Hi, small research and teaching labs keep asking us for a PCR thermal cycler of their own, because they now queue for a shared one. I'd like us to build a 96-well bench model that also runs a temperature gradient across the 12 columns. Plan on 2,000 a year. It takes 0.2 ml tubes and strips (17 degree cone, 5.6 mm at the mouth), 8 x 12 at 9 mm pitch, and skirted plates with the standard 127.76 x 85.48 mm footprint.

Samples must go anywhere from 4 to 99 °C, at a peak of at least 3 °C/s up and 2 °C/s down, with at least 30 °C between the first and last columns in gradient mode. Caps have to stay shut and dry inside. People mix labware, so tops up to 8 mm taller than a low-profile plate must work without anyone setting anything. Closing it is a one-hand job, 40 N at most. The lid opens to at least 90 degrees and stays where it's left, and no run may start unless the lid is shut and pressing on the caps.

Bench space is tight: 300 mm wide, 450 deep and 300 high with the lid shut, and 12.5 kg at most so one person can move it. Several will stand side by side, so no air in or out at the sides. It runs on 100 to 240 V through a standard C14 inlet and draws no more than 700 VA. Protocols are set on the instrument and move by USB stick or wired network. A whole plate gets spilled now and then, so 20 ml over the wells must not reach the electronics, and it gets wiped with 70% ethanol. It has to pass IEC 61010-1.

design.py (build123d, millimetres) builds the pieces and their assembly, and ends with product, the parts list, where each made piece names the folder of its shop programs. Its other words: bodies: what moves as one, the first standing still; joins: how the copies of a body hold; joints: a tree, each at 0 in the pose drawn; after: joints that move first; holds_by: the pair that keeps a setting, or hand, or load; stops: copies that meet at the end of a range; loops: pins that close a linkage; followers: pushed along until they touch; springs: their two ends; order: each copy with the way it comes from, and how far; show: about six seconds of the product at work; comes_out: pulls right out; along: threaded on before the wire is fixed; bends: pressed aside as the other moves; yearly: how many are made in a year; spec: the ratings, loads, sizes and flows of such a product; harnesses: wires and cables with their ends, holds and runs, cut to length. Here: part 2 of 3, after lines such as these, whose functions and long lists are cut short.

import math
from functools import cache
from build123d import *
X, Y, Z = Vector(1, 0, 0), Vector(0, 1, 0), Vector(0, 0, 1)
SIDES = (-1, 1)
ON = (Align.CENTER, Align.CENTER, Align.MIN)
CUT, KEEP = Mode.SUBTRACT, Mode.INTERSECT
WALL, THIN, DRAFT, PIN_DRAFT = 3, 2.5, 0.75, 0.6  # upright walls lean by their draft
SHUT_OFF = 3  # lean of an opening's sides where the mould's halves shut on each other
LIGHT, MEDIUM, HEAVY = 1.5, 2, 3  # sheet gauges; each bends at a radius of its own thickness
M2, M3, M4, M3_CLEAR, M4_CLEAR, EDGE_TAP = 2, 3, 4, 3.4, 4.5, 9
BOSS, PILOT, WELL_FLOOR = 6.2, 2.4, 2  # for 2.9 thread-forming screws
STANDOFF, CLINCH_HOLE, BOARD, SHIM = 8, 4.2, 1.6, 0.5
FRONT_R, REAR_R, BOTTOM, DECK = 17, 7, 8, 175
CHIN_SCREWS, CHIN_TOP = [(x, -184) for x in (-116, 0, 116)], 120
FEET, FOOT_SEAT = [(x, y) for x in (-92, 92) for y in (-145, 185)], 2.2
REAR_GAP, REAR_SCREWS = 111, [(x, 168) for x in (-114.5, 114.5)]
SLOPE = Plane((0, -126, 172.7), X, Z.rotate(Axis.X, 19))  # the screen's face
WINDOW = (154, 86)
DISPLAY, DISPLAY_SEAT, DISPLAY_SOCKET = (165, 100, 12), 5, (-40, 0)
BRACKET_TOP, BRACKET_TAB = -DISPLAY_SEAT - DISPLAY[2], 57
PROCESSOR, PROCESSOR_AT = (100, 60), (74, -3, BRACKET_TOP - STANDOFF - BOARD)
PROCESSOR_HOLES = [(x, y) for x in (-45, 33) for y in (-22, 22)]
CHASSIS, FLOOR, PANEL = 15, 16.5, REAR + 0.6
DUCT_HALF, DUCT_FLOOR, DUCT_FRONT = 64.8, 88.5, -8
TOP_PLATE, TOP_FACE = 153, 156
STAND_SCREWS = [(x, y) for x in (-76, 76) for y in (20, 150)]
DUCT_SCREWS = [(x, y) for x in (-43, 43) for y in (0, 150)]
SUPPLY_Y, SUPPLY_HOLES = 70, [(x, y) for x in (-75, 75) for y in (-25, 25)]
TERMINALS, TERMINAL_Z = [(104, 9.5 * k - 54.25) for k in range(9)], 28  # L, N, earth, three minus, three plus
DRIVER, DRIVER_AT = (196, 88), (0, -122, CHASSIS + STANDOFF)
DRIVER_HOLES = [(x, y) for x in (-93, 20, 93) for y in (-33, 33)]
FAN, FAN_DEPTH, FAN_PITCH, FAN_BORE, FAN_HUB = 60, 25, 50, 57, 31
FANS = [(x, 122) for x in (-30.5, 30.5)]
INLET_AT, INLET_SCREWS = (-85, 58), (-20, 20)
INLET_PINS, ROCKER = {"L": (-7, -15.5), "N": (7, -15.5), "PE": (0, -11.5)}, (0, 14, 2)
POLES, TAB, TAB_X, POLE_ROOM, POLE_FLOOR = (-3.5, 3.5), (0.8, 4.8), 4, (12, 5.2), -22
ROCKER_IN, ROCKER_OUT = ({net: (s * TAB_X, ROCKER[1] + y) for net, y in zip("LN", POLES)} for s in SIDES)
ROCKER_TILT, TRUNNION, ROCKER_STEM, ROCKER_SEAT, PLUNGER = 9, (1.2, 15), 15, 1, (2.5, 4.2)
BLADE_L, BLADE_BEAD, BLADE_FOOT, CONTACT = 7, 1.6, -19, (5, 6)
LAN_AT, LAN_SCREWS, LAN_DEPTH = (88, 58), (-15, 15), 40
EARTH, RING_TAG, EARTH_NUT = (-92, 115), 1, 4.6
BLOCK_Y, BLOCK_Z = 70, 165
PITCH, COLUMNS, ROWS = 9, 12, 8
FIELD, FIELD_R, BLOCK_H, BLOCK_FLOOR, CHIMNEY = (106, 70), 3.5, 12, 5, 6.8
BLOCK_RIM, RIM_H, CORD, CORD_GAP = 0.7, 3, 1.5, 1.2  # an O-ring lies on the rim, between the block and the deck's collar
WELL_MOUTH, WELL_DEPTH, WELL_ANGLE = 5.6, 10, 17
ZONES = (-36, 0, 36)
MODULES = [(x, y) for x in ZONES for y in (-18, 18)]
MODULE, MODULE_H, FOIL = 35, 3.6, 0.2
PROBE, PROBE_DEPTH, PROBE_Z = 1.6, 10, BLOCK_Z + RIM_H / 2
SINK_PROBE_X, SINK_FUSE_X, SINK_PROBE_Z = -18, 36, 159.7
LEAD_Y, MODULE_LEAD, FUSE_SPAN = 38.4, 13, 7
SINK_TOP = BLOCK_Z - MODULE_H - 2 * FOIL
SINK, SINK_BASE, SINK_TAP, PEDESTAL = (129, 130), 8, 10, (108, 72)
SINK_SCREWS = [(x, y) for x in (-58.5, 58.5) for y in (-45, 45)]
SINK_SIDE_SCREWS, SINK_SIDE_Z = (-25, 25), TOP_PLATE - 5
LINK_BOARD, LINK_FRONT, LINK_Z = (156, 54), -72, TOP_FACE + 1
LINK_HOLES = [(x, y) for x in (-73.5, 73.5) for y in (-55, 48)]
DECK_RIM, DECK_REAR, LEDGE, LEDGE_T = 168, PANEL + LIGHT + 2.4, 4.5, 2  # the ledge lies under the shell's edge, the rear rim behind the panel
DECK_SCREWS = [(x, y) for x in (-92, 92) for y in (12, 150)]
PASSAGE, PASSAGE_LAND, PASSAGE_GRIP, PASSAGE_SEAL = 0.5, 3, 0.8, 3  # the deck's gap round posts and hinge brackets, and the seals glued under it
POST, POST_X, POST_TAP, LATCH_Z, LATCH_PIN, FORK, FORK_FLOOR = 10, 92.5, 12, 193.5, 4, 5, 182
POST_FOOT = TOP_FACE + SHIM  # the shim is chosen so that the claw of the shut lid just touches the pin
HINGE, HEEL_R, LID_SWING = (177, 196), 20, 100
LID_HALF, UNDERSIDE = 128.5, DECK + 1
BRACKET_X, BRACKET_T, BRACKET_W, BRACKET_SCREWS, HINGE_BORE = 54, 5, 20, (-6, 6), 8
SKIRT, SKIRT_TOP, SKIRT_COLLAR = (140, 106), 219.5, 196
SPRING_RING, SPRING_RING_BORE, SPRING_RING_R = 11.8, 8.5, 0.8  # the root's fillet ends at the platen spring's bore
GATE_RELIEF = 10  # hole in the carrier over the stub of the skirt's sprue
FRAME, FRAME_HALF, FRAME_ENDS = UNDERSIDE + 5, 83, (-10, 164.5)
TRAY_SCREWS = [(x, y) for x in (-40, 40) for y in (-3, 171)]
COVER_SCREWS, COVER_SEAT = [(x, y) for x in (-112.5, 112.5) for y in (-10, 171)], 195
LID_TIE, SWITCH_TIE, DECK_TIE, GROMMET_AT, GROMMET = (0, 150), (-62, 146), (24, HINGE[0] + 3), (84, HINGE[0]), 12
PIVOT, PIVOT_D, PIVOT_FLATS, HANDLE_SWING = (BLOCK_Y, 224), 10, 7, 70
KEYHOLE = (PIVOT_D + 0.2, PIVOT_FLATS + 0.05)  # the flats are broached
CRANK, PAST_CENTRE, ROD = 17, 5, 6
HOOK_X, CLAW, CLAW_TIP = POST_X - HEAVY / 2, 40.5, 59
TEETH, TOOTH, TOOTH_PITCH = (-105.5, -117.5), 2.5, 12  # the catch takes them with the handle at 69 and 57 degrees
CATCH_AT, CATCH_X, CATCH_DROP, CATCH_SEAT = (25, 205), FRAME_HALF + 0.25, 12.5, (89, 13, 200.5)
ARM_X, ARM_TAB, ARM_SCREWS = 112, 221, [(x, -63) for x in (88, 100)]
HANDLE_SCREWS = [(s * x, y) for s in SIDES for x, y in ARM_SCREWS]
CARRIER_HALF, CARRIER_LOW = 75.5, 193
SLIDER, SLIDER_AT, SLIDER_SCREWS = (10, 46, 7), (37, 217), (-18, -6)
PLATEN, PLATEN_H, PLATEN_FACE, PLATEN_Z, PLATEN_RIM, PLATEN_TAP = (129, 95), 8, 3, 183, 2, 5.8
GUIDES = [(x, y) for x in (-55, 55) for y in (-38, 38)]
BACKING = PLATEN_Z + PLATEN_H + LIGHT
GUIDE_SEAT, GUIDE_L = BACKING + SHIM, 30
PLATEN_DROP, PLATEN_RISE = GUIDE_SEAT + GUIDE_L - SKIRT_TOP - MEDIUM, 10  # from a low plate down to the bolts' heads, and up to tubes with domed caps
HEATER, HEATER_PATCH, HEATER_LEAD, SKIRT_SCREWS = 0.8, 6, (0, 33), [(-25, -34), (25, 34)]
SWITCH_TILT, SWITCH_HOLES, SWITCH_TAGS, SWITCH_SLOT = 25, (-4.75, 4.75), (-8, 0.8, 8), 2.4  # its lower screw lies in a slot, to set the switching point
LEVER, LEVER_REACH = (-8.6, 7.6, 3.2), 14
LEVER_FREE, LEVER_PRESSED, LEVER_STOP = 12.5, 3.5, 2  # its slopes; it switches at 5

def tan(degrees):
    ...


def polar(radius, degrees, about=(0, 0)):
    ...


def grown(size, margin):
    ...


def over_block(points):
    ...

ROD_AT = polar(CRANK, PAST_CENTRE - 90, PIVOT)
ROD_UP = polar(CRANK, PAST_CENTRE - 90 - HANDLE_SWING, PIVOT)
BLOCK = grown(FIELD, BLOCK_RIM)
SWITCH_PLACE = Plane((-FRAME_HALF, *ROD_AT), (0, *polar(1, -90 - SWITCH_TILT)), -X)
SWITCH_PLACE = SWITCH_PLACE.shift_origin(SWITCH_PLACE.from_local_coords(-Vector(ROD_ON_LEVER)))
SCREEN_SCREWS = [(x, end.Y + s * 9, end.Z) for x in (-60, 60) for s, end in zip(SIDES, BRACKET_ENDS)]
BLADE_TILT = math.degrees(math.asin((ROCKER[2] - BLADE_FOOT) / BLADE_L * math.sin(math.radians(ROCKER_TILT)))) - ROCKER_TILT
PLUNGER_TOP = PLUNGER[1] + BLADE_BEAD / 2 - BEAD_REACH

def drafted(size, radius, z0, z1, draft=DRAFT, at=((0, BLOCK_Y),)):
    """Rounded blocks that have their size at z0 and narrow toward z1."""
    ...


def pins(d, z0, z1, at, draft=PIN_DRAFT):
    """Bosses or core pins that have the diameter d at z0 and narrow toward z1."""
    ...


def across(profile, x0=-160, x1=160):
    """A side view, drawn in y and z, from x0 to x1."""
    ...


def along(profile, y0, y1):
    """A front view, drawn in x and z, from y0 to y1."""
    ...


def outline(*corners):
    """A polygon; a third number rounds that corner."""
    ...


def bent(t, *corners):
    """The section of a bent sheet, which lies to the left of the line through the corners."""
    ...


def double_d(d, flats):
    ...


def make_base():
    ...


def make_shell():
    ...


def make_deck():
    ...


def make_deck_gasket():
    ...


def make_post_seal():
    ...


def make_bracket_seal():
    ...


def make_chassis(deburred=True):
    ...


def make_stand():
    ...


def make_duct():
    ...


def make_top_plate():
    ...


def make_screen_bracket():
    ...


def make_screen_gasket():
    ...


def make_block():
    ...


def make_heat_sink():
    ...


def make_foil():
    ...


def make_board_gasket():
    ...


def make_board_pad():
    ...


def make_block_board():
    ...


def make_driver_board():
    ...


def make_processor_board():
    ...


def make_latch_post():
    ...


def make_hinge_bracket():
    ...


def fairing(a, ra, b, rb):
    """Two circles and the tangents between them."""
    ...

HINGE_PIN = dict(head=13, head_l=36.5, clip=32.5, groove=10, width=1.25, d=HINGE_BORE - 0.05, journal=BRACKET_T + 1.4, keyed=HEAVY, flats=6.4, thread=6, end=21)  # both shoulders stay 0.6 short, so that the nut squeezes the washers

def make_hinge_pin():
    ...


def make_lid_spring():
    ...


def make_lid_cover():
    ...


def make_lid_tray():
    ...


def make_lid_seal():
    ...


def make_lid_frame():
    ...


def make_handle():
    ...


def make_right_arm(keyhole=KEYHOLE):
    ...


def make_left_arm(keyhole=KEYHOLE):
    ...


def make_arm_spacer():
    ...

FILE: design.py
def make_hook(keyhole=KEYHOLE):
    reach, heel = PIVOT[1] - LATCH_Z + LATCH_PIN / 2, TEETH[-1] - TOOTH_PITCH
    crank = polar(CRANK, PAST_CENTRE - 90)
    with BuildPart() as hook:
        with BuildSketch():
            with BuildLine():
                back = CenterArc((0, 0), CLAW, heel, CLAW_TIP - 90 - heel)
                face = CenterArc((0, 0), reach, heel, CLAW_TIP - 112 - heel)
                ramp = TangentArc(face @ 1, polar(reach + 2.5, CLAW_TIP - 90), tangent=face % 1)  # draws the lid down against tall tubes
                TangentArc(back @ 1, ramp @ 1, tangent=back % 1)
                Line(back @ 0, face @ 0)
            make_face()
            for end in (polar(CLAW - 7, heel), polar(CLAW - 7.5, -107), crank):
                add(fairing((0, 0), 10, end, 7))
            add(outline((0, 0), *[c for a in TEETH for c in (polar(CLAW, a), polar(CLAW + TOOTH, a - 1))], polar(CLAW, heel)))
            SlotArc(Edge.make_circle(reach - 3, start_angle=-94, end_angle=-60), 6, mode=CUT)
            add(double_d(*keyhole), mode=CUT)
            with Locations(crank):
                Circle(ROD / 2, mode=CUT)
        extrude(amount=HEAVY)
    return hook.part


CATCH = dict(width=11.5, tail_width=6.7, step=5, bore=6, nose=15.8, toe=17, tail=51, sole=CATCH_AT[1] - LATCH_Z - POST / 2, pocket=6)


def catch_side():
    c = CATCH
    foot = -c["sole"]
    return outline((-c["toe"], foot, 1), (c["tail"], foot, 1), (c["tail"], foot + 4, 1), (6.5, -1, 3.5), (1.25, 7, 3.5), (1.25, c["nose"]), (-3.75, c["nose"], 1), (-6, -1, 3.5), (-c["toe"], -1, 1))


def make_catch():
    """Holds the handle up until the lid is shut and the latch post lifts its tail: a lowered handle, which the switch reports, is a latched lid."""
    c = CATCH
    with BuildPart() as catch:
        extrude(catch_side(), c["width"])
        with Locations((c["step"], 0, c["tail_width"])):
            Box(c["tail"], 20, c["width"], align=(Align.MIN, Align.CENTER, Align.MIN), mode=CUT)  # the tail passes beside the hook
        Hole(c["bore"] / 2)
        with Locations(Plane((CATCH_SEAT[1] - CATCH_AT[0], CATCH_SEAT[2] - CATCH_AT[1], CATCH_SEAT[0] - CATCH_X), z_dir=-Y)):
            Cylinder(c["pocket"] / 2, c["sole"], align=ON, mode=CUT)
    return catch.part


CATCH_SLEEVE = dict(outer=CATCH["bore"] - 0.1, bore=4.1, height=CATCH["width"] + 0.5)
CATCH_SPRING = dict(wire=0.5, outer=5.5, active_coils=14, free_length=38, fitted_length=CATCH_SEAT[2] - UNDERSIDE - THIN)


def make_catch_sleeve():
    return ring(**CATCH_SLEEVE)


def coil(s):
    return ring(s["outer"], s["outer"] - 2 * s["wire"], s["fitted_length"])


def make_catch_spring():
    return coil(CATCH_SPRING)


def flanged(flange, flange_l, d, length, bore):
    with BuildPart() as bush:
        with Locations((0, 0, -flange_l)):
            Cylinder(flange / 2, flange_l, align=ON)
        Cylinder(d / 2, length, align=ON)
        chamfer(bush.edges().filter_by(GeomType.CIRCLE).sort_by(Axis.Z)[-1], 0.5)
        Hole(bore / 2)
    return bush.part


PIVOT_BUSH = dict(flange=20, flange_l=1.5, thread=14, length=HOOK_X - FRAME_HALF + HEAVY, bore=PIVOT_D)  # M14 x 1; a nut clamps it in the frame
ROLLER = dict(flange=13, flange_l=3, d=10, length=MEDIUM + 0.5, bore=ROD)


def make_pivot_bush():
    return flanged(*PIVOT_BUSH.values())


def make_roller():
    return flanged(**ROLLER)


PIVOT_PIN = dict(head=20, head_l=1.5, d=PIVOT_D - 0.05, journal=PIVOT_BUSH["flange_l"] + PIVOT_BUSH["length"] + 0.75, keyed=ARM_X + MEDIUM - HOOK_X - 0.4, tapped=11)


def make_pivot_pin():
    p = PIVOT_PIN
    with BuildPart() as pin:
        with Locations((0, 0, -p["head_l"])):
            Cylinder(p["head"] / 2, p["head_l"], align=ON)
        Cylinder(p["d"] / 2, p["journal"], align=ON)
        with BuildSketch(Plane.XY.offset(p["journal"])):
            add(double_d(p["d"], PIVOT_FLATS))
        extrude(amount=p["keyed"])
        with Locations((0, 0, p["journal"] + p["keyed"])):
            Hole(M4 / 2, p["tapped"])
    return pin.part


CRANK_ROD = dict(d=ROD - 0.1, groove=5, width=0.8, clip=HOOK_X + HEAVY + 0.7, end=HOOK_X + HEAVY + 3.5)


def make_crank_rod():
    r = CRANK_ROD
    with BuildPart() as rod:
        Cylinder(r["d"] / 2, 2 * r["end"])
        chamfer(rod.edges().filter_by(GeomType.CIRCLE), 0.4)
        with Locations(*[(0, 0, s * (r["clip"] + r["width"] / 2)) for s in SIDES]):
            Cylinder(ROD, r["width"], mode=CUT)
            Cylinder(r["groove"] / 2, r["width"])
    return rod.part


def make_carrier():
    x, low, top = CARRIER_HALF, CARRIER_LOW, SKIRT_TOP + MEDIUM
    y0, y1 = BLOCK_Y - 47, BLOCK_Y + 47
    with BuildSketch() as side:
        add(outline((y0, top), (y0, low, 4), (y1, low, 4), (y1, top)))
        with Locations(((ROD_AT[0] + ROD_UP[0]) / 2, ROD_AT[1] + 0.13)):
            SlotCenterToCenter(ROD_AT[0] - ROD_UP[0] + 2, ROLLER["d"] + 0.3, mode=CUT)
        with Locations(*[(SLIDER_AT[0], SLIDER_AT[1] + z) for z in SLIDER_SCREWS]):
            Circle(M3 / 2, mode=CUT)
    with BuildPart() as carrier:
        add(along(bent(MEDIUM, (x, low), (x, top), (-x, top), (-x, low)), y0, y1))
        add(across(side.sketch), mode=KEEP)
        for d, at in ((4.8, GUIDES), (M3_CLEAR, SKIRT_SCREWS), (14, [HEATER_LEAD]), (GATE_RELIEF, [(0, 0)])):  # the bolts rock in their holes, so that the platen tilts on an uneven load
            with Locations(*[(x, y, top) for x, y in over_block(at)]):
                Hole(d / 2)
    return carrier.part


def make_slider():
    with BuildPart() as slider:
        Box(*SLIDER, align=ON)
        with Locations(*[(0, y, SLIDER[2]) for y in SLIDER_SCREWS]):
            CounterSinkHole(M3_CLEAR / 2, M3_CLEAR, counter_sink_angle=90)
    return slider.part


def skirt_room():
    with BuildPart() as room:
        add(drafted(grown(SKIRT, -2), 2, UNDERSIDE, SKIRT_TOP - THIN, PIN_DRAFT))
        fillet(room.edges().group_by(Axis.Z)[-1], THIN / 2)
    return room.part


def skirt_notches():  # for the crank rod
    return drafted((16, 28), 2, SKIRT_TOP, ROD_AT[1] - 4, SHUT_OFF, [(s * SKIRT[0] / 2, (ROD_AT[0] + ROD_UP[0]) / 2) for s in SIDES])


def skirt_holes():
    holes = ((6.4, SKIRT_TOP - THIN, GUIDES), (PILOT + 0.15, SKIRT_TOP - 9, SKIRT_SCREWS), (10, SKIRT_TOP - THIN, [HEATER_LEAD]))
    return [pins(d, SKIRT_TOP, z, over_block(at)) for d, z, at in holes]


def make_skirt():
    with BuildPart() as skirt:
        add(drafted(SKIRT, 4, UNDERSIDE, SKIRT_TOP, PIN_DRAFT))
        add(skirt_room(), mode=CUT)
        add(skirt_notches(), mode=CUT)
        add(pins(SPRING_RING, SKIRT_TOP - THIN, BACKING + PLATEN_RISE, over_block(GUIDES)))  # these rings guide the springs and stop the platen
        fillet(skirt.edges().filter_by(lambda e: e.is_closed).group_by(Axis.Z)[-1], SPRING_RING_R)
        add(pins(SPRING_RING_BORE, BACKING + PLATEN_RISE, SKIRT_TOP - THIN, over_block(GUIDES)), mode=CUT)
        add(pins(BOSS, SKIRT_TOP - 1, SKIRT_TOP - 9, over_block(SKIRT_SCREWS)))
        add(skirt_holes(), mode=CUT)
    return skirt.part


def platen_pocket(margin=0):
    x, y = (side / 2 - PLATEN_RIM - margin for side in PLATEN)
    a, b = GUIDES[-1][0] - 5 - margin, GUIDES[-1][1] - 5 - margin
    quarter = [(x, b, 4.5), (a, b, 3), (a, y, 4.5)]
    half = quarter + [(-u, v, r) for u, v, r in quarter[::-1]]
    return outline(*half, *[(-u, -v, r) for u, v, r in half])


def make_platen():
    with BuildPart() as platen:
        with BuildSketch():
            RectangleRounded(*PLATEN, 3)
        extrude(amount=PLATEN_H)
        with BuildSketch(Plane.XY.offset(PLATEN_FACE)):
            add(platen_pocket())
        extrude(amount=PLATEN_H, mode=CUT)
        with Locations(*[(x, y, PLATEN_H) for x, y in GUIDES]):
            Hole(M3 / 2, PLATEN_TAP)
    return platen.part


def make_insulation():
    with BuildPart() as pad:
        with BuildSketch():
            add(platen_pocket(0.1))
            with Locations(HEATER_LEAD):
                Circle(6, mode=CUT)
        extrude(amount=5)
    return pad.part


def make_backing_plate():
    with BuildPart() as plate:
        with BuildSketch():
            RectangleRounded(*PLATEN, 3)
            with Locations(*GUIDES):
                Circle(1.6, mode=CUT)
            with Locations(HEATER_LEAD):
                Circle(6, mode=CUT)
        extrude(amount=LIGHT)
    return plate.part


PLATEN_SPRING = dict(wire=1.3, outer=16, active_coils=6.5, free_length=49, fitted_length=SKIRT_TOP - THIN - BACKING)


def make_platen_spring():
    return coil(PLATEN_SPRING)


# ---------------------------------------------------------------- bought parts

def ring(outer, bore, height):
    with BuildPart() as part:
        Cylinder(outer / 2, height, align=ON)
        Hole(bore / 2)
    return part.part


def screw(d, length, head, height, point=0):
    """A pan head with a cross recess; a thread-forming screw has a point."""
    with BuildPart() as part:
        with BuildSketch(Plane.XZ):
            tip = [(d / 10, -length), (d / 2, point - length)] if point else [(0.4 * d, -length), (d / 2, 0.12 * d - length)]
            Polygon((0, -length), *tip, (d / 2, 0), (head / 2, 0), (head / 2, 0.5 * height), (0.3 * head, height), (0, height), align=None)
        revolve(axis=Axis.Z)
        with Locations((0, 0, height)):
            Box(0.5 * head, 0.12 * head, height, mode=CUT)
            Box(0.12 * head, 0.5 * head, height, mode=CUT)
    return part.part


def pan_screw(d, length):
    return screw(d, length, *{2: (4, 1.6), 3: (5.6, 2.4), 4: (8, 3.1)}[d])


def tapping_screw(d, length):
    return screw(d, length, 1.9 * d, 0.83 * d, 0.8 * d)


def socket_screw(d, length, head, height, shoulder=(0, 0)):
    with BuildPart() as part:
        Cylinder(head / 2, height, align=ON)
        for diameter, reach in ((d, length + shoulder[1]), shoulder):
            if reach:
                with Locations((0, 0, -reach)):
                    Cylinder(diameter / 2, reach, align=ON)
        with BuildSketch(Plane.XY.offset(height)):
            RegularPolygon(0.25 * head, 6)
        extrude(amount=-0.55 * height, mode=CUT)
    return part.part


def countersunk_screw(d, length):
    with BuildPart() as part:
        with BuildSketch(Plane.XZ):
            Polygon((0, -length), (d / 2, -length), (d / 2, -0.62 * d), (1.12 * d, 0), (0, 0), align=None)
        revolve(axis=Axis.Z)
        with BuildSketch():
            RegularPolygon(0.37 * d, 6)
        extrude(amount=-0.4 * d, mode=CUT)
    return part.part


def nut(d, flats, height, collar=0):
    with BuildPart() as part:
        with BuildSketch():
            RegularPolygon(flats / 2, 6, major_radius=False)
        extrude(amount=height)
        Cylinder(0.45 * flats, height + collar, align=ON)
        Hole(d / 2)
    return part.part


def turned(*corners):
    """A ring, from its section in radius and height."""
    with BuildPart() as part:
        with BuildSketch(Plane.XZ):
            add(outline(*corners))
        revolve(axis=Axis.Z)
    return part.part


def flange_nut():
    return nut(M4, 7, EARTH_NUT) + ring(10, M4, 0.8)


def clinch_nut():
    return ring(6.3, M3, 1.5) + Pos(0, 0, -0.9) * ring(CLINCH_HOLE, M3, 0.9)


def grommet():
    with BuildPart() as part:
        with Locations((0, 0, 1), (0, 0, -HEAVY - 1)):
            Cylinder(GROMMET / 2 + 2, 2)
        fillet(part.edges(), 0.8)
        with Locations((0, 0, -HEAVY / 2)):
            Cylinder(GROMMET / 2, HEAVY)
        Hole(GROMMET / 2 - 2)
        fillet([e for e in part.edges().filter_by(GeomType.CIRCLE) if e.is_closed and e.radius < GROMMET / 2 - 1.9], 0.4)
    return part.part


def spring_pin():
    """Its slot lies on top, away from the claw."""
    with BuildPart() as pin:
        add(ring(LATCH_PIN, 2.4, POST))
        with Locations((0, LATCH_PIN / 2, 0)):
            Box(0.3, LATCH_PIN, POST, align=ON, mode=CUT)
    return pin.part


def e_clip(outer, groove, t):
    with BuildPart() as clip:
        add(ring(outer, groove, t))
        with BuildSketch():
            Polygon((0, -0.38 * groove), (outer / 2, -0.5 * groove), (outer / 2, 0.5 * groove), (0, 0.38 * groove), align=None)
        extrude(amount=t, mode=CUT)
    return clip.part


def pivot_spring():
    """A disc spring at its free height."""
    return turned((10, 0), (10, 0.5), (5.1, 1.15), (5.1, 0.65))


def block_seal():
    """The O-ring, stretched round the block."""
    path = RectangleRounded(*grown(FIELD, CORD_GAP / 2), FIELD_R + CORD_GAP / 2).wire().translate(Z * CORD / 2)
    with BuildPart() as seal:
        with BuildSketch(Plane(path @ 0, z_dir=path % 0)):
            Circle(CORD / 2)
        sweep(path=path)
    return seal.part


def rubber_foot():
    with BuildPart() as foot:
        Cone(7.5, 6.25, BOTTOM, align=ON)
        fillet(foot.edges().group_by(Axis.Z)[-1], 1)
        with Locations((0, 0, BOTTOM)):
            CounterBoreHole(1.65, 3.4, BOTTOM - FOOT_SEAT)
    return foot.part


def leads(t, xs, *corners):
    """Formed leads of the thickness t, from a side view."""
    return [across(bent(t, *corners), x - t / 2, x + t / 2) for x in xs]


def peltier_module():
    pad, knee = LINK_Z + BOARD - SINK_TOP - FOIL, LEAD_Y - MODULES[-1][1] - 0.4
    with BuildPart() as module:
        Box(MODULE, MODULE, MODULE_H, align=ON)
        Hole(2.25)
        add(leads(0.7, (-MODULE_LEAD, MODULE_LEAD), (MODULE / 2 - 1, 1), (knee, 1), (knee, pad), (knee + 4, pad)))
    return module.part


def probe(*corners):
    """A thermistor, with its leads formed along the corners."""
    with BuildPart() as sensor:
        with Locations(Plane((0, -0.3, 0), z_dir=-Y)):
            Cylinder(PROBE / 2 - 0.03, PROBE_DEPTH - 0.6, align=ON)
        add(leads(0.25, (-0.5, 0.5), (-1, -0.12), *corners))
    return sensor.part


def block_sensor():
    pad, knee = LINK_Z + BOARD - PROBE_Z, LEAD_Y - BLOCK[1] / 2
    return probe((0.12, -0.12), (0.12, -1.6), (knee, -1.6 - knee), (knee, pad), (knee + 3.5, pad))


def sink_sensor():
    pad, knee = LINK_Z + BOARD - SINK_PROBE_Z, LEAD_Y - PEDESTAL[1] / 2
    return probe((knee - 1, -0.12), (knee, pad), (knee + 3.5, pad))


def thermal_fuse(*corners):
    with BuildPart() as fuse:
        with Locations((0, 0.4, 0)):
            Box(FUSE_SPAN + 2, 0.8, 2.2)
        add(leads(0.4, (-FUSE_SPAN / 2, FUSE_SPAN / 2), *corners))
    return fuse.part


def block_fuse():
    pad, knee = LINK_Z + BOARD - PROBE_Z, LEAD_Y - FIELD[1] / 2
    return thermal_fuse((0.2, -0.6), (knee, -0.4 - knee), (knee, pad), (knee + 3.5, pad))


def sink_fuse():
    pad, knee = LINK_Z + BOARD - SINK_PROBE_Z, LEAD_Y - PEDESTAL[1] / 2
    return thermal_fuse((0.2, -0.2), (knee - 1, -0.2), (knee, pad), (knee + 3.5, pad))


def lid_heater():
    with BuildPart() as heater:
        with BuildSketch():
            add(platen_pocket(1))
        extrude(amount=HEATER)
        with Locations(HEATER_LEAD):
            Cylinder(5, HEATER_PATCH, align=ON)  # patch over the thermistor, the fuse and the leads
    return heater.part


def touch_screen():
    with BuildPart() as screen:
        with Locations((0, 0, -DISPLAY[2])):
            Box(*DISPLAY, align=ON)
        with BuildSketch():
            RectangleRounded(*grown(WINDOW, -0.3), 1)
        extrude(amount=DISPLAY_SEAT - 0.8)
        with Locations((*DISPLAY_SOCKET, -DISPLAY[2] - 3)):
            Box(6, 12, 6)  # JST PH socket
    return screen.part


def ethernet_module():
    with BuildPart() as module:
        with BuildSketch():
            RectangleRounded(22, 38, 2)
        extrude(amount=-5)
        with Locations((0, 0, -LAN_DEPTH)):
            Box(22, 21, LAN_DEPTH, align=ON)
        Box(12, 10, 28, mode=CUT)  # RJ45
        with Locations(*[(0, y) for y in LAN_SCREWS]):
            Hole(M3 / 2)
    return module.part


def power_supply():
    with BuildPart() as supply:
        with Locations((-8.5, 0, 0)):
            Box(208, 124, 41, align=ON)
        Box(225, 124, 1.5, align=ON)
        with Locations((103, -16.25, 0)):
            Box(15, 87, TERMINAL_Z, align=ON)
            with GridLocations(0, 9.5, 1, 10):
                Box(15, 1.5, 36, align=ON)
        with Locations(*[(x, y, TERMINAL_Z) for x, y in TERMINALS]):
            Cylinder(3.3, 2.5, align=ON)
        with BuildSketch(Plane.XY.offset(41)):
            with Locations((26.5, 0)):
                with GridLocations(8, 0, 15, 1):
                    SlotOverall(100, 4, rotation=90)
            with Locations((-74.5, 0)):
                Circle(30)
                Circle(13, mode=CUT)
        extrude(amount=-1, mode=CUT)
        with Locations(*SUPPLY_HOLES):
            Cylinder(M4 / 2, 4.5, align=ON, mode=CUT)
    return supply.part


def pole_terminals():  # brass, drawn in one with the inlet like its pins and tabs
    """One pole of the mains switch: the fixed contact, and opposite it the blade's rest and cradle."""
    low, high = (polar(TAB[0] / 2, -BLADE_TILT, polar(r, 90 - BLADE_TILT, (0, BLADE_FOOT))) for r in CONTACT)
    inner, outer, notch = TAB_X - TAB[0] / 2, TAB_X + TAB[0] / 2, BLADE_FOOT - TAB[0] / math.sqrt(2)
    with BuildSketch() as side:
        add(outline((inner, POLE_FLOOR), (outer, POLE_FLOOR), (outer, high[1]), high, low, (inner, low[1])))
        mirror(about=Plane.YZ)
        add(outline((0, notch), (-1, notch + 1), (-1, notch - 1), (TAB_X, notch - 1), (TAB_X, notch + 1), (1, notch + 1)))
    return along(side.sketch, -TAB[1] / 2, TAB[1] / 2)


def mains_inlet():  # IEC 60320 C14; its drawer holds a 5 x 20 fuse, T 8 A, which is not drawn
    with BuildPart() as inlet:
        with BuildSketch():
            add(outline((-15.5, -25.75, 2), (15.5, -25.75, 2), (27, 0, 5), (15.5, 25.75, 2), (-15.5, 25.75, 2), (-27, 0, 5)))
        extrude(amount=3)
        with BuildSketch():
            RectangleRounded(27.1, 47.1, 2.3)
        extrude(amount=-24)
        with BuildSketch(Plane.XY.offset(3)):
            Polygon((-12.3, -21.8), (12.3, -21.8), (12.3, -10.2), (7.3, -5.2), (-7.3, -5.2), (-12.3, -10.2), align=None)
        extrude(amount=-16.5, mode=CUT)
        with Locations(*[(x, y, -14) for x, y in INLET_PINS.values()]):
            Box(2, 4, 15.5, align=ON)
        with Locations(*[(x, y, -24) for group in (INLET_PINS, ROCKER_IN, ROCKER_OUT) for x, y in group.values()]):
            Box(*TAB, 16)
        with Locations((0, ROCKER[1], -24)):
            Box(POLE_ROOM[0], 1, 3)  # rib between the poles' tabs
        with Locations((0, ROCKER[1], 3)):
            Box(19.2, 13, 18, mode=CUT)
        with Locations(Plane(ROCKER, z_dir=Y)):
            Cylinder(TRUNNION[0] / 2 + 0.05, TRUNNION[1] + 0.4, mode=CUT)
        with Locations(*[(0, ROCKER[1] + y) for y in POLES]):
            Box(*POLE_ROOM, -2 * POLE_FLOOR, mode=CUT)
            add(pole_terminals())
        with Locations(*[(x, 0, 3) for x in INLET_SCREWS]):
            CounterSinkHole(M3_CLEAR / 2, 3.36, counter_sink_angle=90)
        with BuildSketch(Plane.XY.offset(3)):
            Rectangle(24, 8)  # fuse drawer
            Rectangle(23, 7, mode=CUT)
        extrude(amount=-1.5, mode=CUT)
    return inlet.part


def mains_rocker():
    """Each pole's stem holds a spring and a plunger, and ends in a fork for the blade's bead."""
    with BuildPart() as rocker:
        add(along(outline((-8.8, 3.2), (0, 1.8), (8.8, 3.2), (8.2, -3), (-8.2, -3)), -6.3, 6.3))
        Cylinder(TRUNNION[0] / 2, TRUNNION[1], rotation=(90, 0, 0))
        with Locations(*[(0, y, -ROCKER_STEM) for y in POLES]):
            Box(PLUNGER[0] + 2, TAB[1], ROCKER_STEM, align=ON)
            Cylinder(PLUNGER[0] / 2 + 0.1, ROCKER_STEM - ROCKER_SEAT, align=ON, mode=CUT)
            Box(BLADE_BEAD + 0.1, TAB[1], 1.5 * BLADE_BEAD, align=ON, mode=CUT)
    return rocker.part


ROCKER_SPRING = dict(wire=0.3, outer=PLUNGER[0], rate=0.6, free_length=11, fitted_length=-PLUNGER_TOP - ROCKER_SEAT)


def rocker_plunger():
    with BuildPart() as plunger:
        with Locations((0, 0, -PLUNGER[1])):
            Cylinder(PLUNGER[0] / 2, PLUNGER[1], align=ON)
        chamfer(plunger.edges().filter_by(GeomType.CIRCLE), 0.1)
    return plunger.part


def contact_blade():
    """It stands in its cradle, and the plunger throws it over centre."""
    with BuildPart() as blade:
        with BuildSketch(Plane.XZ):
            SlotCenterPoint((0, BLADE_L / 2), (0, BLADE_L), TAB[0])
            with Locations((0, BLADE_L)):
                Circle(BLADE_BEAD / 2)
        extrude(amount=TAB[1] / 2, both=True)
    return blade.part


def fan_frame():
    with BuildPart() as frame:
        with BuildSketch(Plane.XY, Plane.XY.offset(FAN_DEPTH - 4)):
            RectangleRounded(FAN, FAN, 4)
        extrude(amount=4)
        Cylinder(FAN / 2 - 0.2, FAN_DEPTH, align=ON)
        Hole(FAN_BORE / 2)
        Cylinder(FAN_HUB / 2, 3, align=ON)
        with PolarLocations((FAN_BORE + FAN_HUB) / 4, 3, -90):
            Box((FAN_BORE - FAN_HUB) / 2 + 1.5, 3.8, 3, align=ON)
        with GridLocations(FAN_PITCH, FAN_PITCH, 2, 2):
            Hole(2.15)
    return frame.part


def fan_rotor():
    with BuildPart() as rotor:
        with Locations((0, 0, 14)):
            Cylinder(FAN_HUB / 2, 21.2)
            with PolarLocations(21, 7):
                Box(15, 1.2, 22, rotation=(48, 0, 0))
            Cylinder(FAN_BORE / 2 - 0.8, 21.2, mode=KEEP)
    return rotor.part


def switch_case():
    with BuildPart() as case:
        with Locations((0, 2.2, 0)):
            Box(19.8, 10.2, 6.4, align=ON)
        chamfer(case.edges().filter_by(Axis.Z), 0.4)
        with Locations(*[(x, 0) for x in SWITCH_HOLES]):
            Hole(1.175)
        with Locations((-2.5, 5.9, 3.2)):
            Box(2.9, 2.8, 2.1, mode=CUT)  # the plunger's guide
        with Locations(LEVER):
            Cylinder(0.65, 3.8, mode=CUT)
        with BuildSketch(Plane((0, 2.2, 5.2))):
            Rectangle(19.8, 10.2)
            Rectangle(19.4, 9.8, mode=CUT)
        extrude(amount=0.15, mode=CUT)  # joint of case and cover
    return case.part


def switch_tags():
    with BuildPart() as row:
        with Locations(*[(x, -6.1, 3.2) for x in SWITCH_TAGS]):
            Box(0.5, 6.4, 3.2)
            with Locations(Plane((0, -1, 0), z_dir=X)):
                Cylinder(0.8, 2, mode=CUT)
    return row.part


def switch_lever():
    with BuildPart() as lever:
        with Locations(Location(LEVER, (0, 0, LEVER_FREE))):
            Cylinder(0.6, 3.6)
            with Locations((8, 0, 0)):
                Box(16, 0.3, 3.6)
        with Locations(Plane((-2.5, 6.3, 3.2), z_dir=Y)):
            Cylinder(1, 1.2 + 6.1 * tan(LEVER_FREE), align=ON)  # plunger
    return lever.part


def pcr_plate():  # SBS footprint, skirted, low profile
    rim, tip = PLATEN_Z - BLOCK_Z - BLOCK_H, 0.5 - WELL_DEPTH
    r, foot, flange, body = WELL_MOUTH / 2, tip - 1, (127.76, 85.48), (123.5, 81.5)
    with BuildPart() as well:
        with BuildSketch(Plane.XZ):
            low, high = r + tip * tan(WELL_ANGLE / 2), 0.2 / tan(WELL_ANGLE / 2)
            Polygon((0, tip), (low, tip), (3, high), (3, rim), (2.7, rim), (2.7, high), (low - 0.25, tip + 0.3), (0, tip + 0.3), align=None)
        revolve(axis=Axis.Z)
    with BuildPart() as plate:
        for size, height, margin, mode in ((flange, 2.41, 0, Mode.ADD), (body, rim - 1 - foot, 0, Mode.ADD), (flange, 1.5, -1, CUT), (body, rim - 1 - foot, -0.8, CUT)):
            with BuildSketch(Plane.XY.offset(foot)):
                RectangleRounded(*grown(size, margin), 3 + margin)
            extrude(amount=height, mode=mode)
        with BuildSketch(Plane.XY.offset(rim - 2)):
            RectangleRounded(*body, 3)
            with GridLocations(PITCH, PITCH, COLUMNS, ROWS):
                Circle(2.85, mode=CUT)
        extrude(amount=1)
        with GridLocations(PITCH, PITCH, COLUMNS, ROWS):
            add(well.part)
    return plate.part


# ---------------------------------------------------------------- assembly

def facing(point, way):
    """A place whose z points that way; across the lid, its x points to the rear."""
    way = Vector(way)
    return Plane(point, Y if abs(way.X) > 0.9 else X, way).location


def each(part, points, z, way=Z):
    return [facing((x, y, z), way) * part for x, y in points]


def pair(part, x, at, way=1):
    """One on each side of the lid, with z outward (way = 1) or inward."""
    return [facing((s * x, *at), s * way * X) * part for s in SIDES]


def on_block(z):
    return Pos(0, BLOCK_Y, z)


INLET_PLACE = Plane((INLET_AT[0], PANEL + LIGHT, INLET_AT[1]), -X, Y)
ROCKER_PLACE = Plane(INLET_PLACE.location * Location(ROCKER, (0, -ROCKER_TILT, 0)))
BLADE_PLACES = [INLET_PLACE.location * Location((0, ROCKER[1] + y, BLADE_FOOT), (0, BLADE_TILT, 0)) for y in POLES]
SUPPLY_PLACE = Plane((0, SUPPLY_Y, FLOOR), -Y, Z)
SLIDER_PLACES = [Plane((s * CARRIER_HALF, *SLIDER_AT), s * Y, s * X) for s in SIDES]
EARTH_TAGS = (FLOOR, FLOOR + RING_TAG + EARTH_NUT)  # the inlet's earth has a nut of its own
FAN_PLACES = [Plane((x, DUCT_FRONT, z), X, -Y) for x, z in FANS]
EAR = BRACKET_X - BRACKET_T / 2 - 1 - HEAVY  # inner face of the lid frame's hinge lugs

if __name__ == "__main__":
    m3x6, m3x8, tapping = pan_screw(3, 6), pan_screw(3, 8), tapping_screw(2.9, 9.5)
    standoff, clinch, module, sensor, foil = ring(CLINCH_HOLE, M3, STANDOFF), clinch_nut(), peltier_module(), block_sensor(), make_foil()
    hook, bracket, friction, latch_pin = make_hook(), make_hinge_bracket(), ring(14, 8.2, 1), spring_pin()
    disc, safety_washer = ring(12.5, 6.2, 0.85), ring(4.8, 2.7, 0.6)
    slider, rocker_spring, plunger, blade = make_slider(), coil(ROCKER_SPRING), rocker_plunger(), contact_blade()
    frame, rotor, fan_screw, side_screw = fan_frame(), fan_rotor(), tapping_screw(4.8, 9.5), pan_screw(3, 10)
    driver_holes = [(x, DRIVER_AT[1] + y) for x, y in DRIVER_HOLES]
    processor_holes = [SLOPE * Pos(PROCESSOR_AT[0] + x, PROCESSOR_AT[1] + y) for x, y in PROCESSOR_HOLES]
    assembly = Compound(children=[
        Pos() * make_base(),  # Base-1
        Pos() * make_shell(),  # Shell-1
        Pos() * make_deck(),  # Deck-1
        Pos(0, 0, DECK_RIM + LEDGE_T) * make_deck_gasket(),  # Deck gasket-1
        *each(make_post_seal(), [(s * POST_X, BLOCK_Y) for s in SIDES], DECK - THIN - PASSAGE_SEAL),  # Post seal
        *each(make_bracket_seal(), [(s * BRACKET_X, HINGE[0]) for s in SIDES], DECK - THIN - PASSAGE_SEAL),  # Bracket seal
        Pos() * make_chassis(),  # Chassis-1
        Pos() * make_stand(),  # Stand-1
        Pos() * make_duct(),  # Duct-1
        Pos() * make_top_plate(),  # Top plate-1
        *each(rubber_foot(), FEET, BOTTOM, -Z),  # Foot
        *each(pan_screw(3, 14), FEET, BOTTOM - FOOT_SEAT, -Z),  # Foot screw
        *each(clinch, FEET, FLOOR),  # Foot nut
        *each(tapping_screw(4.2, 16), CHIN_SCREWS, CHIN_TOP - THIN, -Z),  # Chin screw
        *[facing((x, PANEL + LIGHT, z), Y) * tapping for x, z in REAR_SCREWS],  # Rear screw
        *each(m3x6, STAND_SCREWS, FLOOR + LIGHT),  # Stand screw
        *each(clinch, STAND_SCREWS, CHASSIS, -Z),  # Stand nut
        *each(m3x6, DUCT_SCREWS, DUCT_FLOOR + LIGHT),  # Duct screw
        *each(clinch, DUCT_SCREWS, DUCT_FLOOR - LIGHT, -Z),  # Duct nut
        *each(tapping_screw(2.9, 13), DECK_SCREWS, TOP_PLATE, -Z),  # Deck screw
        SUPPLY_PLACE.location * power_supply(),  # Power supply-1
        *each(pan_screw(4, 5), [(y, SUPPLY_Y - x) for x, y in SUPPLY_HOLES], CHASSIS, -Z),  # Supply screw
        INLET_PLACE.location * mains_inlet(),  # Mains inlet-1
        ROCKER_PLACE.location * mains_rocker(),  # Mains rocker-1
        *[ROCKER_PLACE * Pos(0, y, PLUNGER_TOP) * rocker_spring for y in POLES],  # Rocker spring
        *[ROCKER_PLACE * Pos(0, y, PLUNGER_TOP) * plunger for y in POLES],  # Rocker plunger
        *[place * blade for place in BLADE_PLACES],  # Contact blade
        *[INLET_PLACE * Pos(x, 0, 3) * countersunk_screw(3, 8) for x in INLET_SCREWS],  # Inlet screw
        *[facing((INLET_AT[0] + x, PANEL, INLET_AT[1]), -Y) * clinch for x in INLET_SCREWS],  # Inlet nut
        Pos(*EARTH, CHASSIS) * Cylinder(M4 / 2, 15, align=ON),  # Earth stud-1
        *[Pos(*EARTH, z + RING_TAG) * flange_nut() for z in EARTH_TAGS],  # Earth nut
        Plane((LAN_AT[0], PANEL, LAN_AT[1]), -X, Y).location * ethernet_module(),  # Ethernet module-1

        *[facing((LAN_AT[0], PANEL + LIGHT, LAN_AT[1] + z), Y) * m3x6 for z in LAN_SCREWS],  # Ethernet screw
        *each(standoff, driver_holes, CHASSIS),  # Driver standoff
        Pos(*DRIVER_AT) * make_driver_board(),  # Driver board-1
        *each(m3x6, driver_holes, DRIVER_AT[2] + BOARD),  # Driver screw
        *[place.location * frame for place in FAN_PLACES],  # Fan frame
        *[place.location * rotor for place in FAN_PLACES],  # Fan rotor
        *[place * facing((x * FAN_PITCH / 2, y * FAN_PITCH / 2, -LIGHT), -Z) * fan_screw for place in FAN_PLACES for x in SIDES for y in SIDES],  # Fan screw
        SLOPE * Pos(0, 0, -DISPLAY_SEAT) * make_screen_gasket(),  # Screen gasket-1
        SLOPE * Pos(0, 0, -DISPLAY_SEAT) * touch_screen(),  # Touch screen-1
        Pos() * make_screen_bracket(),  # Screen bracket-1
        *[facing((x, y, z - LIGHT), -Z) * tapping for x, y, z in SCREEN_SCREWS],  # Screen screw
        *[place * Pos(0, 0, BRACKET_TOP - STANDOFF) * standoff for place in processor_holes],  # Processor standoff
        SLOPE * Pos(*PROCESSOR_AT) * make_processor_board(),  # Processor board-1
        *[place * facing((0, 0, PROCESSOR_AT[2]), -Z) * m3x6 for place in processor_holes],  # Processor screw
        on_block(TOP_PLATE) * make_heat_sink(),  # Heat sink-1
        *each(countersunk_screw(4, 10), over_block(SINK_SCREWS), TOP_FACE),  # Sink screw
        *[c for y in SINK_SIDE_SCREWS for c in pair(m3x8, DUCT_HALF + LIGHT, (BLOCK_Y + y, SINK_SIDE_Z))],  # Sink side screw
        Pos(*GROMMET_AT, TOP_FACE) * grommet(),  # Grommet-1
        on_block(TOP_FACE) * make_board_pad(),  # Board pad-1
        on_block(LINK_Z) * make_block_board(),  # Block board-1
        *each(m3x6, over_block(LINK_HOLES), LINK_Z + BOARD),  # Block board screw
        on_block(LINK_Z + BOARD) * make_board_gasket(),  # Board gasket-1
        *[on_block(z) * foil for z in (SINK_TOP, BLOCK_Z - FOIL)],  # Graphite foil
        *[Location((x, BLOCK_Y + y, SINK_TOP + FOIL), 0 if y > 0 else 180) * module for x, y in MODULES],  # Peltier module
        on_block(BLOCK_Z) * make_block(),  # Block-1
        *each(safety_washer, over_block(MODULES), BLOCK_Z + BLOCK_FLOOR),  # Block spring washer
        *each(socket_screw(2.5, 16, 4.5, 2.5), over_block(MODULES), BLOCK_Z + BLOCK_FLOOR + 0.6),  # Block screw
        *[Location((x, BLOCK_Y - BLOCK[1] / 2, PROBE_Z), 180) * sensor for x in ZONES],  # Block sensor
        Pos(0, BLOCK_Y + FIELD[1] / 2, PROBE_Z) * block_fuse(),  # Block fuse-1
        Location((SINK_PROBE_X, BLOCK_Y - PEDESTAL[1] / 2, SINK_PROBE_Z), 180) * sink_sensor(),  # Sink sensor-1
        Pos(SINK_FUSE_X, BLOCK_Y + PEDESTAL[1] / 2, SINK_PROBE_Z) * sink_fuse(),  # Sink fuse-1
        on_block(BLOCK_Z + RIM_H) * block_seal(),  # Block seal-1
        *each(ring(10, 5, SHIM), [(s * POST_X, BLOCK_Y) for s in SIDES], TOP_FACE),  # Post shim
        *each(make_latch_post(), [(s * POST_X, BLOCK_Y) for s in SIDES], POST_FOOT),  # Latch post
        *[facing((s * POST_X - POST / 2, BLOCK_Y, LATCH_Z), X) * latch_pin for s in SIDES],  # Latch pin
        *each(pan_screw(4, 12), [(s * POST_X, BLOCK_Y) for s in SIDES], TOP_PLATE, -Z),  # Post screw
        on_block(BLOCK_Z + BLOCK_H) * pcr_plate(),  # PCR plate-1
        *[facing((s * BRACKET_X - BRACKET_T / 2, *HINGE), X) * bracket for s in SIDES],  # Hinge bracket
        *each(side_screw, [(s * BRACKET_X, HINGE[0] + y) for s in SIDES for y in BRACKET_SCREWS], TOP_PLATE, -Z),  # Bracket screw
        *[c for x in (-1 - BRACKET_T / 2, BRACKET_T / 2) for c in pair(friction, BRACKET_X + x, HINGE)],  # Friction washer
        *pair(make_hinge_pin(), BRACKET_X + BRACKET_T / 2 + 1, HINGE, -1),  # Hinge pin
        *[c for k in (0, 1) for c in pair(disc, EAR - 0.85 * k, HINGE, -1)],  # Hinge disc spring
        *pair(nut(6, 10, 5.2, 1.8), EAR - 1.7, HINGE, -1),  # Hinge nut
        Pos(0, *HINGE) * make_lid_spring(),  # Lid spring-1
        facing((BRACKET_X + BRACKET_T / 2 + 1.02 + HINGE_PIN["clip"], *HINGE), X) * Rot(0, 0, 180) * e_clip(20, 10, 1.2),  # Spring clip-1
        Pos() * make_lid_frame(),  # Lid frame-1
        Pos() * make_lid_tray(),  # Lid tray-1
        Pos() * make_lid_cover(),  # Lid cover-1
        on_block(UNDERSIDE) * make_lid_seal(),  # Lid seal-1
        *each(m3x6, TRAY_SCREWS, FRAME - WELL_FLOOR, -Z),  # Tray screw
        *each(tapping, COVER_SCREWS, COVER_SEAT - WELL_FLOOR, -Z),  # Cover screw
        *pair(make_pivot_bush(), FRAME_HALF - HEAVY, PIVOT),  # Pivot bush
        *pair(nut(PIVOT_BUSH["thread"], 17, 2.5), FRAME_HALF, PIVOT),  # Pivot nut
        Pos(*CATCH_SEAT[:2], UNDERSIDE + THIN) * make_catch_spring(),  # Catch spring-1
        facing((CATCH_X, *CATCH_AT), X) * make_catch(),  # Catch-1
        facing((FRAME_HALF, *CATCH_AT), X) * make_catch_sleeve(),  # Catch sleeve-1
        facing((FRAME_HALF + CATCH_SLEEVE["height"], *CATCH_AT), X) * pan_screw(4, 16),  # Catch screw-1
        *pair(pivot_spring(), HOOK_X - PIVOT_PIN["journal"], PIVOT),  # Pivot spring
        *pair(make_pivot_pin(), HOOK_X - PIVOT_PIN["journal"], PIVOT),  # Pivot pin
        *[facing((s * POST_X - HEAVY / 2, *PIVOT), X) * hook for s in SIDES],  # Hook
        facing((0, *ROD_AT), X) * make_crank_rod(),  # Crank rod-1
        *pair(make_roller(), CARRIER_HALF - MEDIUM - 0.2, ROD_AT),  # Roller
        *pair(e_clip(11, 5, 0.7), CRANK_ROD["clip"] + 0.05, ROD_AT),  # Rod clip
        *pair(make_arm_spacer(), HOOK_X + HEAVY, PIVOT),  # Arm spacer
        Pos() * make_left_arm(),  # Left arm-1
        Pos() * make_right_arm(),  # Right arm-1
        *pair(ring(12, 4.3, 1), ARM_X + MEDIUM, PIVOT),  # Arm washer
        *pair(pan_screw(4, 10), ARM_X + MEDIUM + 1, PIVOT),  # Arm screw
        Pos() * make_handle(),  # Handle-1
        *each(tapping, HANDLE_SCREWS, ARM_TAB, -Z),  # Handle screw
        SWITCH_PLACE.location * switch_case(),  # Clamp switch-1
        SWITCH_PLACE.location * switch_tags(),  # Clamp switch tags-1
        SWITCH_PLACE * Location(LEVER, (0, 0, LEVER_PRESSED - LEVER_FREE)) * Pos(-Vector(LEVER)) * switch_lever(),  # Clamp switch lever-1
        *[SWITCH_PLACE * Pos(x, 0, 6.4) * pan_screw(2, 12) for x in SWITCH_HOLES],  # Switch screw
        SWITCH_PLACE * Pos(SWITCH_HOLES[1], 0, -HEAVY - 1.6) * nut(M2, 4, 1.6),  # Switch nut-1
        Pos() * make_carrier(),  # Carrier-1
        *[place.location * slider for place in SLIDER_PLACES],  # Slider
        *[place * Pos(0, y, SLIDER[2]) * countersunk_screw(3, 10) for place in SLIDER_PLACES for y in SLIDER_SCREWS],  # Slider screw
        Pos() * make_skirt(),  # Skirt-1
        *each(tapping, over_block(SKIRT_SCREWS), SKIRT_TOP + MEDIUM),  # Skirt screw
        on_block(PLATEN_Z) * make_platen(),  # Platen-1
        on_block(PLATEN_Z + PLATEN_FACE) * lid_heater(),  # Lid heater-1
        on_block(PLATEN_Z + PLATEN_FACE + HEATER) * make_insulation(),  # Insulation-1
        on_block(PLATEN_Z + PLATEN_H) * make_backing_plate(),  # Backing plate-1
        *each(make_platen_spring(), over_block(GUIDES), BACKING),  # Platen spring
        *each(ring(7, 3.2, SHIM), over_block(GUIDES), BACKING),  # Guide washer
        *each(socket_screw(3, 7, 7, 3, (4, GUIDE_L)), over_block(GUIDES), GUIDE_SEAT + GUIDE_L),  # Guide bolt
    ])


# ---------------------------------------------------------------- product

WHITE, NAVY, STEEL, ZINC, BLACK = "#f1f1ef plastic", "#222b42 plastic", "stainless steel", "zinc steel", "black plastic"
CASE, GALVANISED, STRONG, STAINLESS, BAR, ALLOY = "PC-ABS V0", "galvanised steel DX51D", "structural steel S355", "stainless steel 304", "stainless steel 303", "aluminium 6061-T6"
HARD, BRONZE = "stainless steel 420", "phosphor bronze"


def thread(d, pitch, a, b, male=False):
    return {"male": male, "d": d, "pitch": pitch, "from": list(a), "to": list(b)}


def unit(name, material, finish, grams, **more):
    return {"bought": name, "material": material, "finish": finish, "grams": grams, **more}


def copies(name, *numbers):
    """Copies 1 to n of a piece, or those listed."""
    return [f"{name}-{k}" for k in (range(1, numbers[0] + 1) if len(numbers) == 1 else numbers)]


def put(what, way=Z, travel=40):
    return {"put": what if isinstance(what, list) else [what if what[0] == "@" or what[-1].isdigit() else what + "-1"], "from": list(way), "travel": travel}


def both(name, way=1, travel=30, first=1):
    """The left copy and the right one, each from outside (way = 1) or inside."""
    return [put(f"{name}-{first + k}", s * way * X, travel) for k, s in enumerate(SIDES)]


MADE = {
    "Base": (CASE, NAVY), "Shell": (CASE, WHITE), "Deck": ("PBT-GF30 V0", WHITE), "Lid tray": (CASE, NAVY), "Lid cover": (CASE, NAVY),
    "Handle": (CASE, WHITE), "Skirt": ("PPS-GF40", BLACK), "Lid seal": ("silicone", "dark grey rubber"),
    "Chassis": (GALVANISED, ZINC), "Stand": (GALVANISED, ZINC), "Duct": (GALVANISED, ZINC), "Top plate": (GALVANISED, ZINC),
    "Screen bracket": (GALVANISED, ZINC), "Lid frame": (STRONG, ZINC), "Carrier": (STRONG, ZINC), "Hinge bracket": (STAINLESS, STEEL),
    "Hook": (HARD, STEEL), "Catch": (HARD, STEEL), "Left arm": (STRONG, ZINC), "Right arm": (STRONG, ZINC), "Backing plate": ("phenolic laminate", "brown plastic"),
    "Block": (ALLOY, "aluminium"), "Heat sink": ("aluminium 6063-T6", "aluminium"), "Platen": (ALLOY, "black anodised aluminium"),
    "Latch post": (BAR, STEEL), "Hinge pin": (BAR, STEEL), "Pivot pin": (BAR, STEEL), "Crank rod": (BAR, STEEL), "Arm spacer": (BAR, STEEL),
    "Catch sleeve": (BAR, STEEL), "Pivot bush": (BRONZE, "bronze"), "Roller": (BRONZE, "bronze"), "Slider": ("brass C360", "brass"),
    "Lid spring": ("spring steel", "blackened steel"), "Platen spring": ("spring steel", "steel"), "Catch spring": ("spring steel", "steel"),
    "Screen gasket": ("foam", "black foam"), "Board gasket": ("foam", "black foam"), "Deck gasket": ("foam", "black foam"), "Post seal": ("foam", "black foam"), "Bracket seal": ("foam", "black foam"),  # closed-cell silicone sponge, for 200 C
    "Board pad": ("PC V0", BLACK), "Insulation": ("felt", "white felt"),  # aramid felt
    "Driver board": ("FR4", "green"), "Block board": ("FR4", "green"), "Processor board": ("FR4", "green"),
}
# Arm, post, catch and bracket screws, pivot nuts and guide bolts get threadlocker; claws, rollers and sliders grease; neither is drawn
STANDARD = {
    "ISO7045 M2x12": ["Switch screw"], "ISO4032 M2": ["Switch nut"], "ISO7045 M3x8": ["Sink side screw"], "ISO7045 M3x10": ["Bracket screw"], "ISO7045 M3x14": ["Foot screw"],
    "ISO7045 M3x6": ["Stand screw", "Duct screw", "Ethernet screw", "Driver screw", "Processor screw", "Block board screw", "Tray screw"],
    "ISO7045 M4x5": ["Supply screw"], "ISO7045 M4x10": ["Arm screw"], "ISO7045 M4x12": ["Post screw"], "ISO7045 M4x16": ["Catch screw"], "ISO10642 M3x10": ["Slider screw"],
    "ISO10642 M3x8": ["Inlet screw"], "ISO10642 M4x10": ["Sink screw"], "ISO7089 M3": ["Guide washer"], "CLINCH M3": ["Foot nut", "Stand nut", "Duct nut", "Inlet nut"],
    "TAPPING 4.8x9.5": ["Fan screw"], "TAPPING 2.9x9.5": ["Screen screw", "Rear screw", "Cover screw", "Handle screw", "Skirt screw"],
    "TAPPING 2.9x13": ["Deck screw"], "TAPPING 4.2x16": ["Chin screw"], "STANDOFF M3x8": ["Driver standoff", "Processor standoff"],
    "STUD M4x15": ["Earth stud"], "ISO7040 M6": ["Hinge nut"], "DIN6799 5": ["Rod clip"], "DIN6799 10": ["Spring clip"],
}
FAN_NAME = "axial fan 60 x 60 x 25, 24 V, 38 m3/h"
INLET_NAME = "IEC appliance inlet with switch and fuse, C14, 10 A, screwed, rocker 3 N, springs {rate} N/mm, free length {free_length}".format(**ROCKER_SPRING)
SWITCH_NAME = "subminiature microswitch with lever, 20 x 10, 5 A, solder"
UNITS = {
    "Foot": unit("screw-on rubber bumper 15 x 8 with steel washer, M3", "rubber", "black rubber", 1.6),
    "Power supply": unit("enclosed power supply 24 V 600 W, 25 A, 225 x 124 x 41", "aluminium", "aluminium", 980, threads=[thread(4, 0.7, (x, y, 0), (x, y, 4)) for x, y in SUPPLY_HOLES]),
    "Mains inlet": unit(INLET_NAME, "pa6", BLACK, 28), "Mains rocker": unit(INLET_NAME, "pc", "red plastic", 1.5),
    "Rocker spring": unit(INLET_NAME, "spring steel", "steel", 0.06), "Rocker plunger": unit(INLET_NAME, "pa6", "white plastic", 0.02), "Contact blade": unit(INLET_NAME, "brass", "silver-plated", 0.3),
    "Ethernet module": unit("serial Ethernet module with RJ45 socket, 5 V 1 W, panel mount", "pbt", BLACK, 20, threads=[thread(3, 0.5, (0, y, 0), (0, y, -5)) for y in LAN_SCREWS]),
    "Fan frame": unit(FAN_NAME, "pbt, glass-filled", BLACK, 38), "Fan rotor": unit(FAN_NAME, "pbt, glass-filled", "dark grey plastic", 26),
    "Touch screen": unit("touch display module 7 inch, 800 x 480, serial, 5 V 3 W", "glass", "#16181b plastic", 260),
    "Peltier module": unit("Peltier module 35 x 35 x 3.6 with centre hole, edge-sealed, 12 V 66 W, for cycling to 150 C", "alumina ceramic", "white ceramic", 18),
    "Graphite foil": unit("graphite thermal interface foil 107 x 71 x 0.2", "graphite", "dark grey", 2),
    "Block screw": {"bought": "ISO4762 M2.5x16", "material": "stainless steel", "finish": STEEL},  # 900 N each; sealant under the head is not drawn
    "Block spring washer": unit("serrated conical safety washer S 2.5, 4.8 x 2.7 x 0.45", "stainless steel", STEEL, 0.05),
    "Earth nut": unit("serrated flange nut M4, class 8, zinc plated", "steel, class 8", ZINC, 1.5, threads=[thread(4, 0.7, (0, 0, 0), (0, 0, EARTH_NUT))]),
    "Grommet": unit("rubber grommet for a 12 mm hole, 12 x 8, 3 mm panel", "rubber", "black rubber", 1, flexible=True),
    "Latch pin": unit("slotted spring pin ISO 8752 4 x 10, heavy duty", "stainless spring steel", STEEL, 0.6),
    "Post shim": unit("shim ring 5 x 10 x 0.5, steel, DIN 988", "steel", "steel", 0.2),
    **dict.fromkeys(("Block sensor", "Sink sensor"), unit("NTC thermistor probe 10 k, 1.5 x 9.4, to 200 C", "stainless steel", STEEL, 0.1)),
    "Block fuse": unit("thin thermal fuse 139 C, 2 A", "ceramic", "white ceramic", 0.1), "Sink fuse": unit("thin thermal fuse 102 C, 2 A", "ceramic", "white ceramic", 0.1),
    "Block seal": unit("O-ring 108 x 1.5, silicone 50 Shore A", "silicone", "dark grey rubber", 0.7),
    "Lid heater": unit("etched foil heater 24 V 100 W with thermistor and thermal fuse 139 C", "polyimide", "orange", 14),
    "Friction washer": unit("friction washer 14 x 8.2 x 1, bronze", "phosphor bronze", "bronze", 0.9),
    "Hinge disc spring": unit("disc spring DIN 2093 A, 12.5 x 6.2 x 0.7, 660 N", "spring steel 51CrV4", "blackened steel", 0.5),
    "Pivot spring": unit("disc spring DIN 2093 C, 20 x 10.2 x 0.5, 254 N", "spring steel 51CrV4", "blackened steel", 0.9, flexible=True),
    "Pivot nut": unit("thin panel nut M14x1, hexagon 17, 2.5 thick, brass", "brass", "brass", 2, threads=[thread(14, 1, (0, 0, 0), (0, 0, 2.5))]),
    "Arm washer": unit("large washer DIN 9021 M4", "steel", ZINC, 0.8),
    "Guide bolt": unit("shoulder screw 4 x 30, M3", "stainless steel", STEEL, 4.2, threads=[thread(3, 0.5, (0, 0, -GUIDE_L), (0, 0, -GUIDE_L - 7), True)]),
    "Clamp switch": unit(SWITCH_NAME, "pbt", BLACK, 1.3), "Clamp switch tags": unit(SWITCH_NAME, "brass", "silver-plated", 0.28),
    "Clamp switch lever": unit(SWITCH_NAME, "stainless steel 301", STEEL, 0.15),
    "PCR plate": unit("96-well PCR plate, skirted, low profile", "PP medical", "#e4e8ea plastic", 20),
}
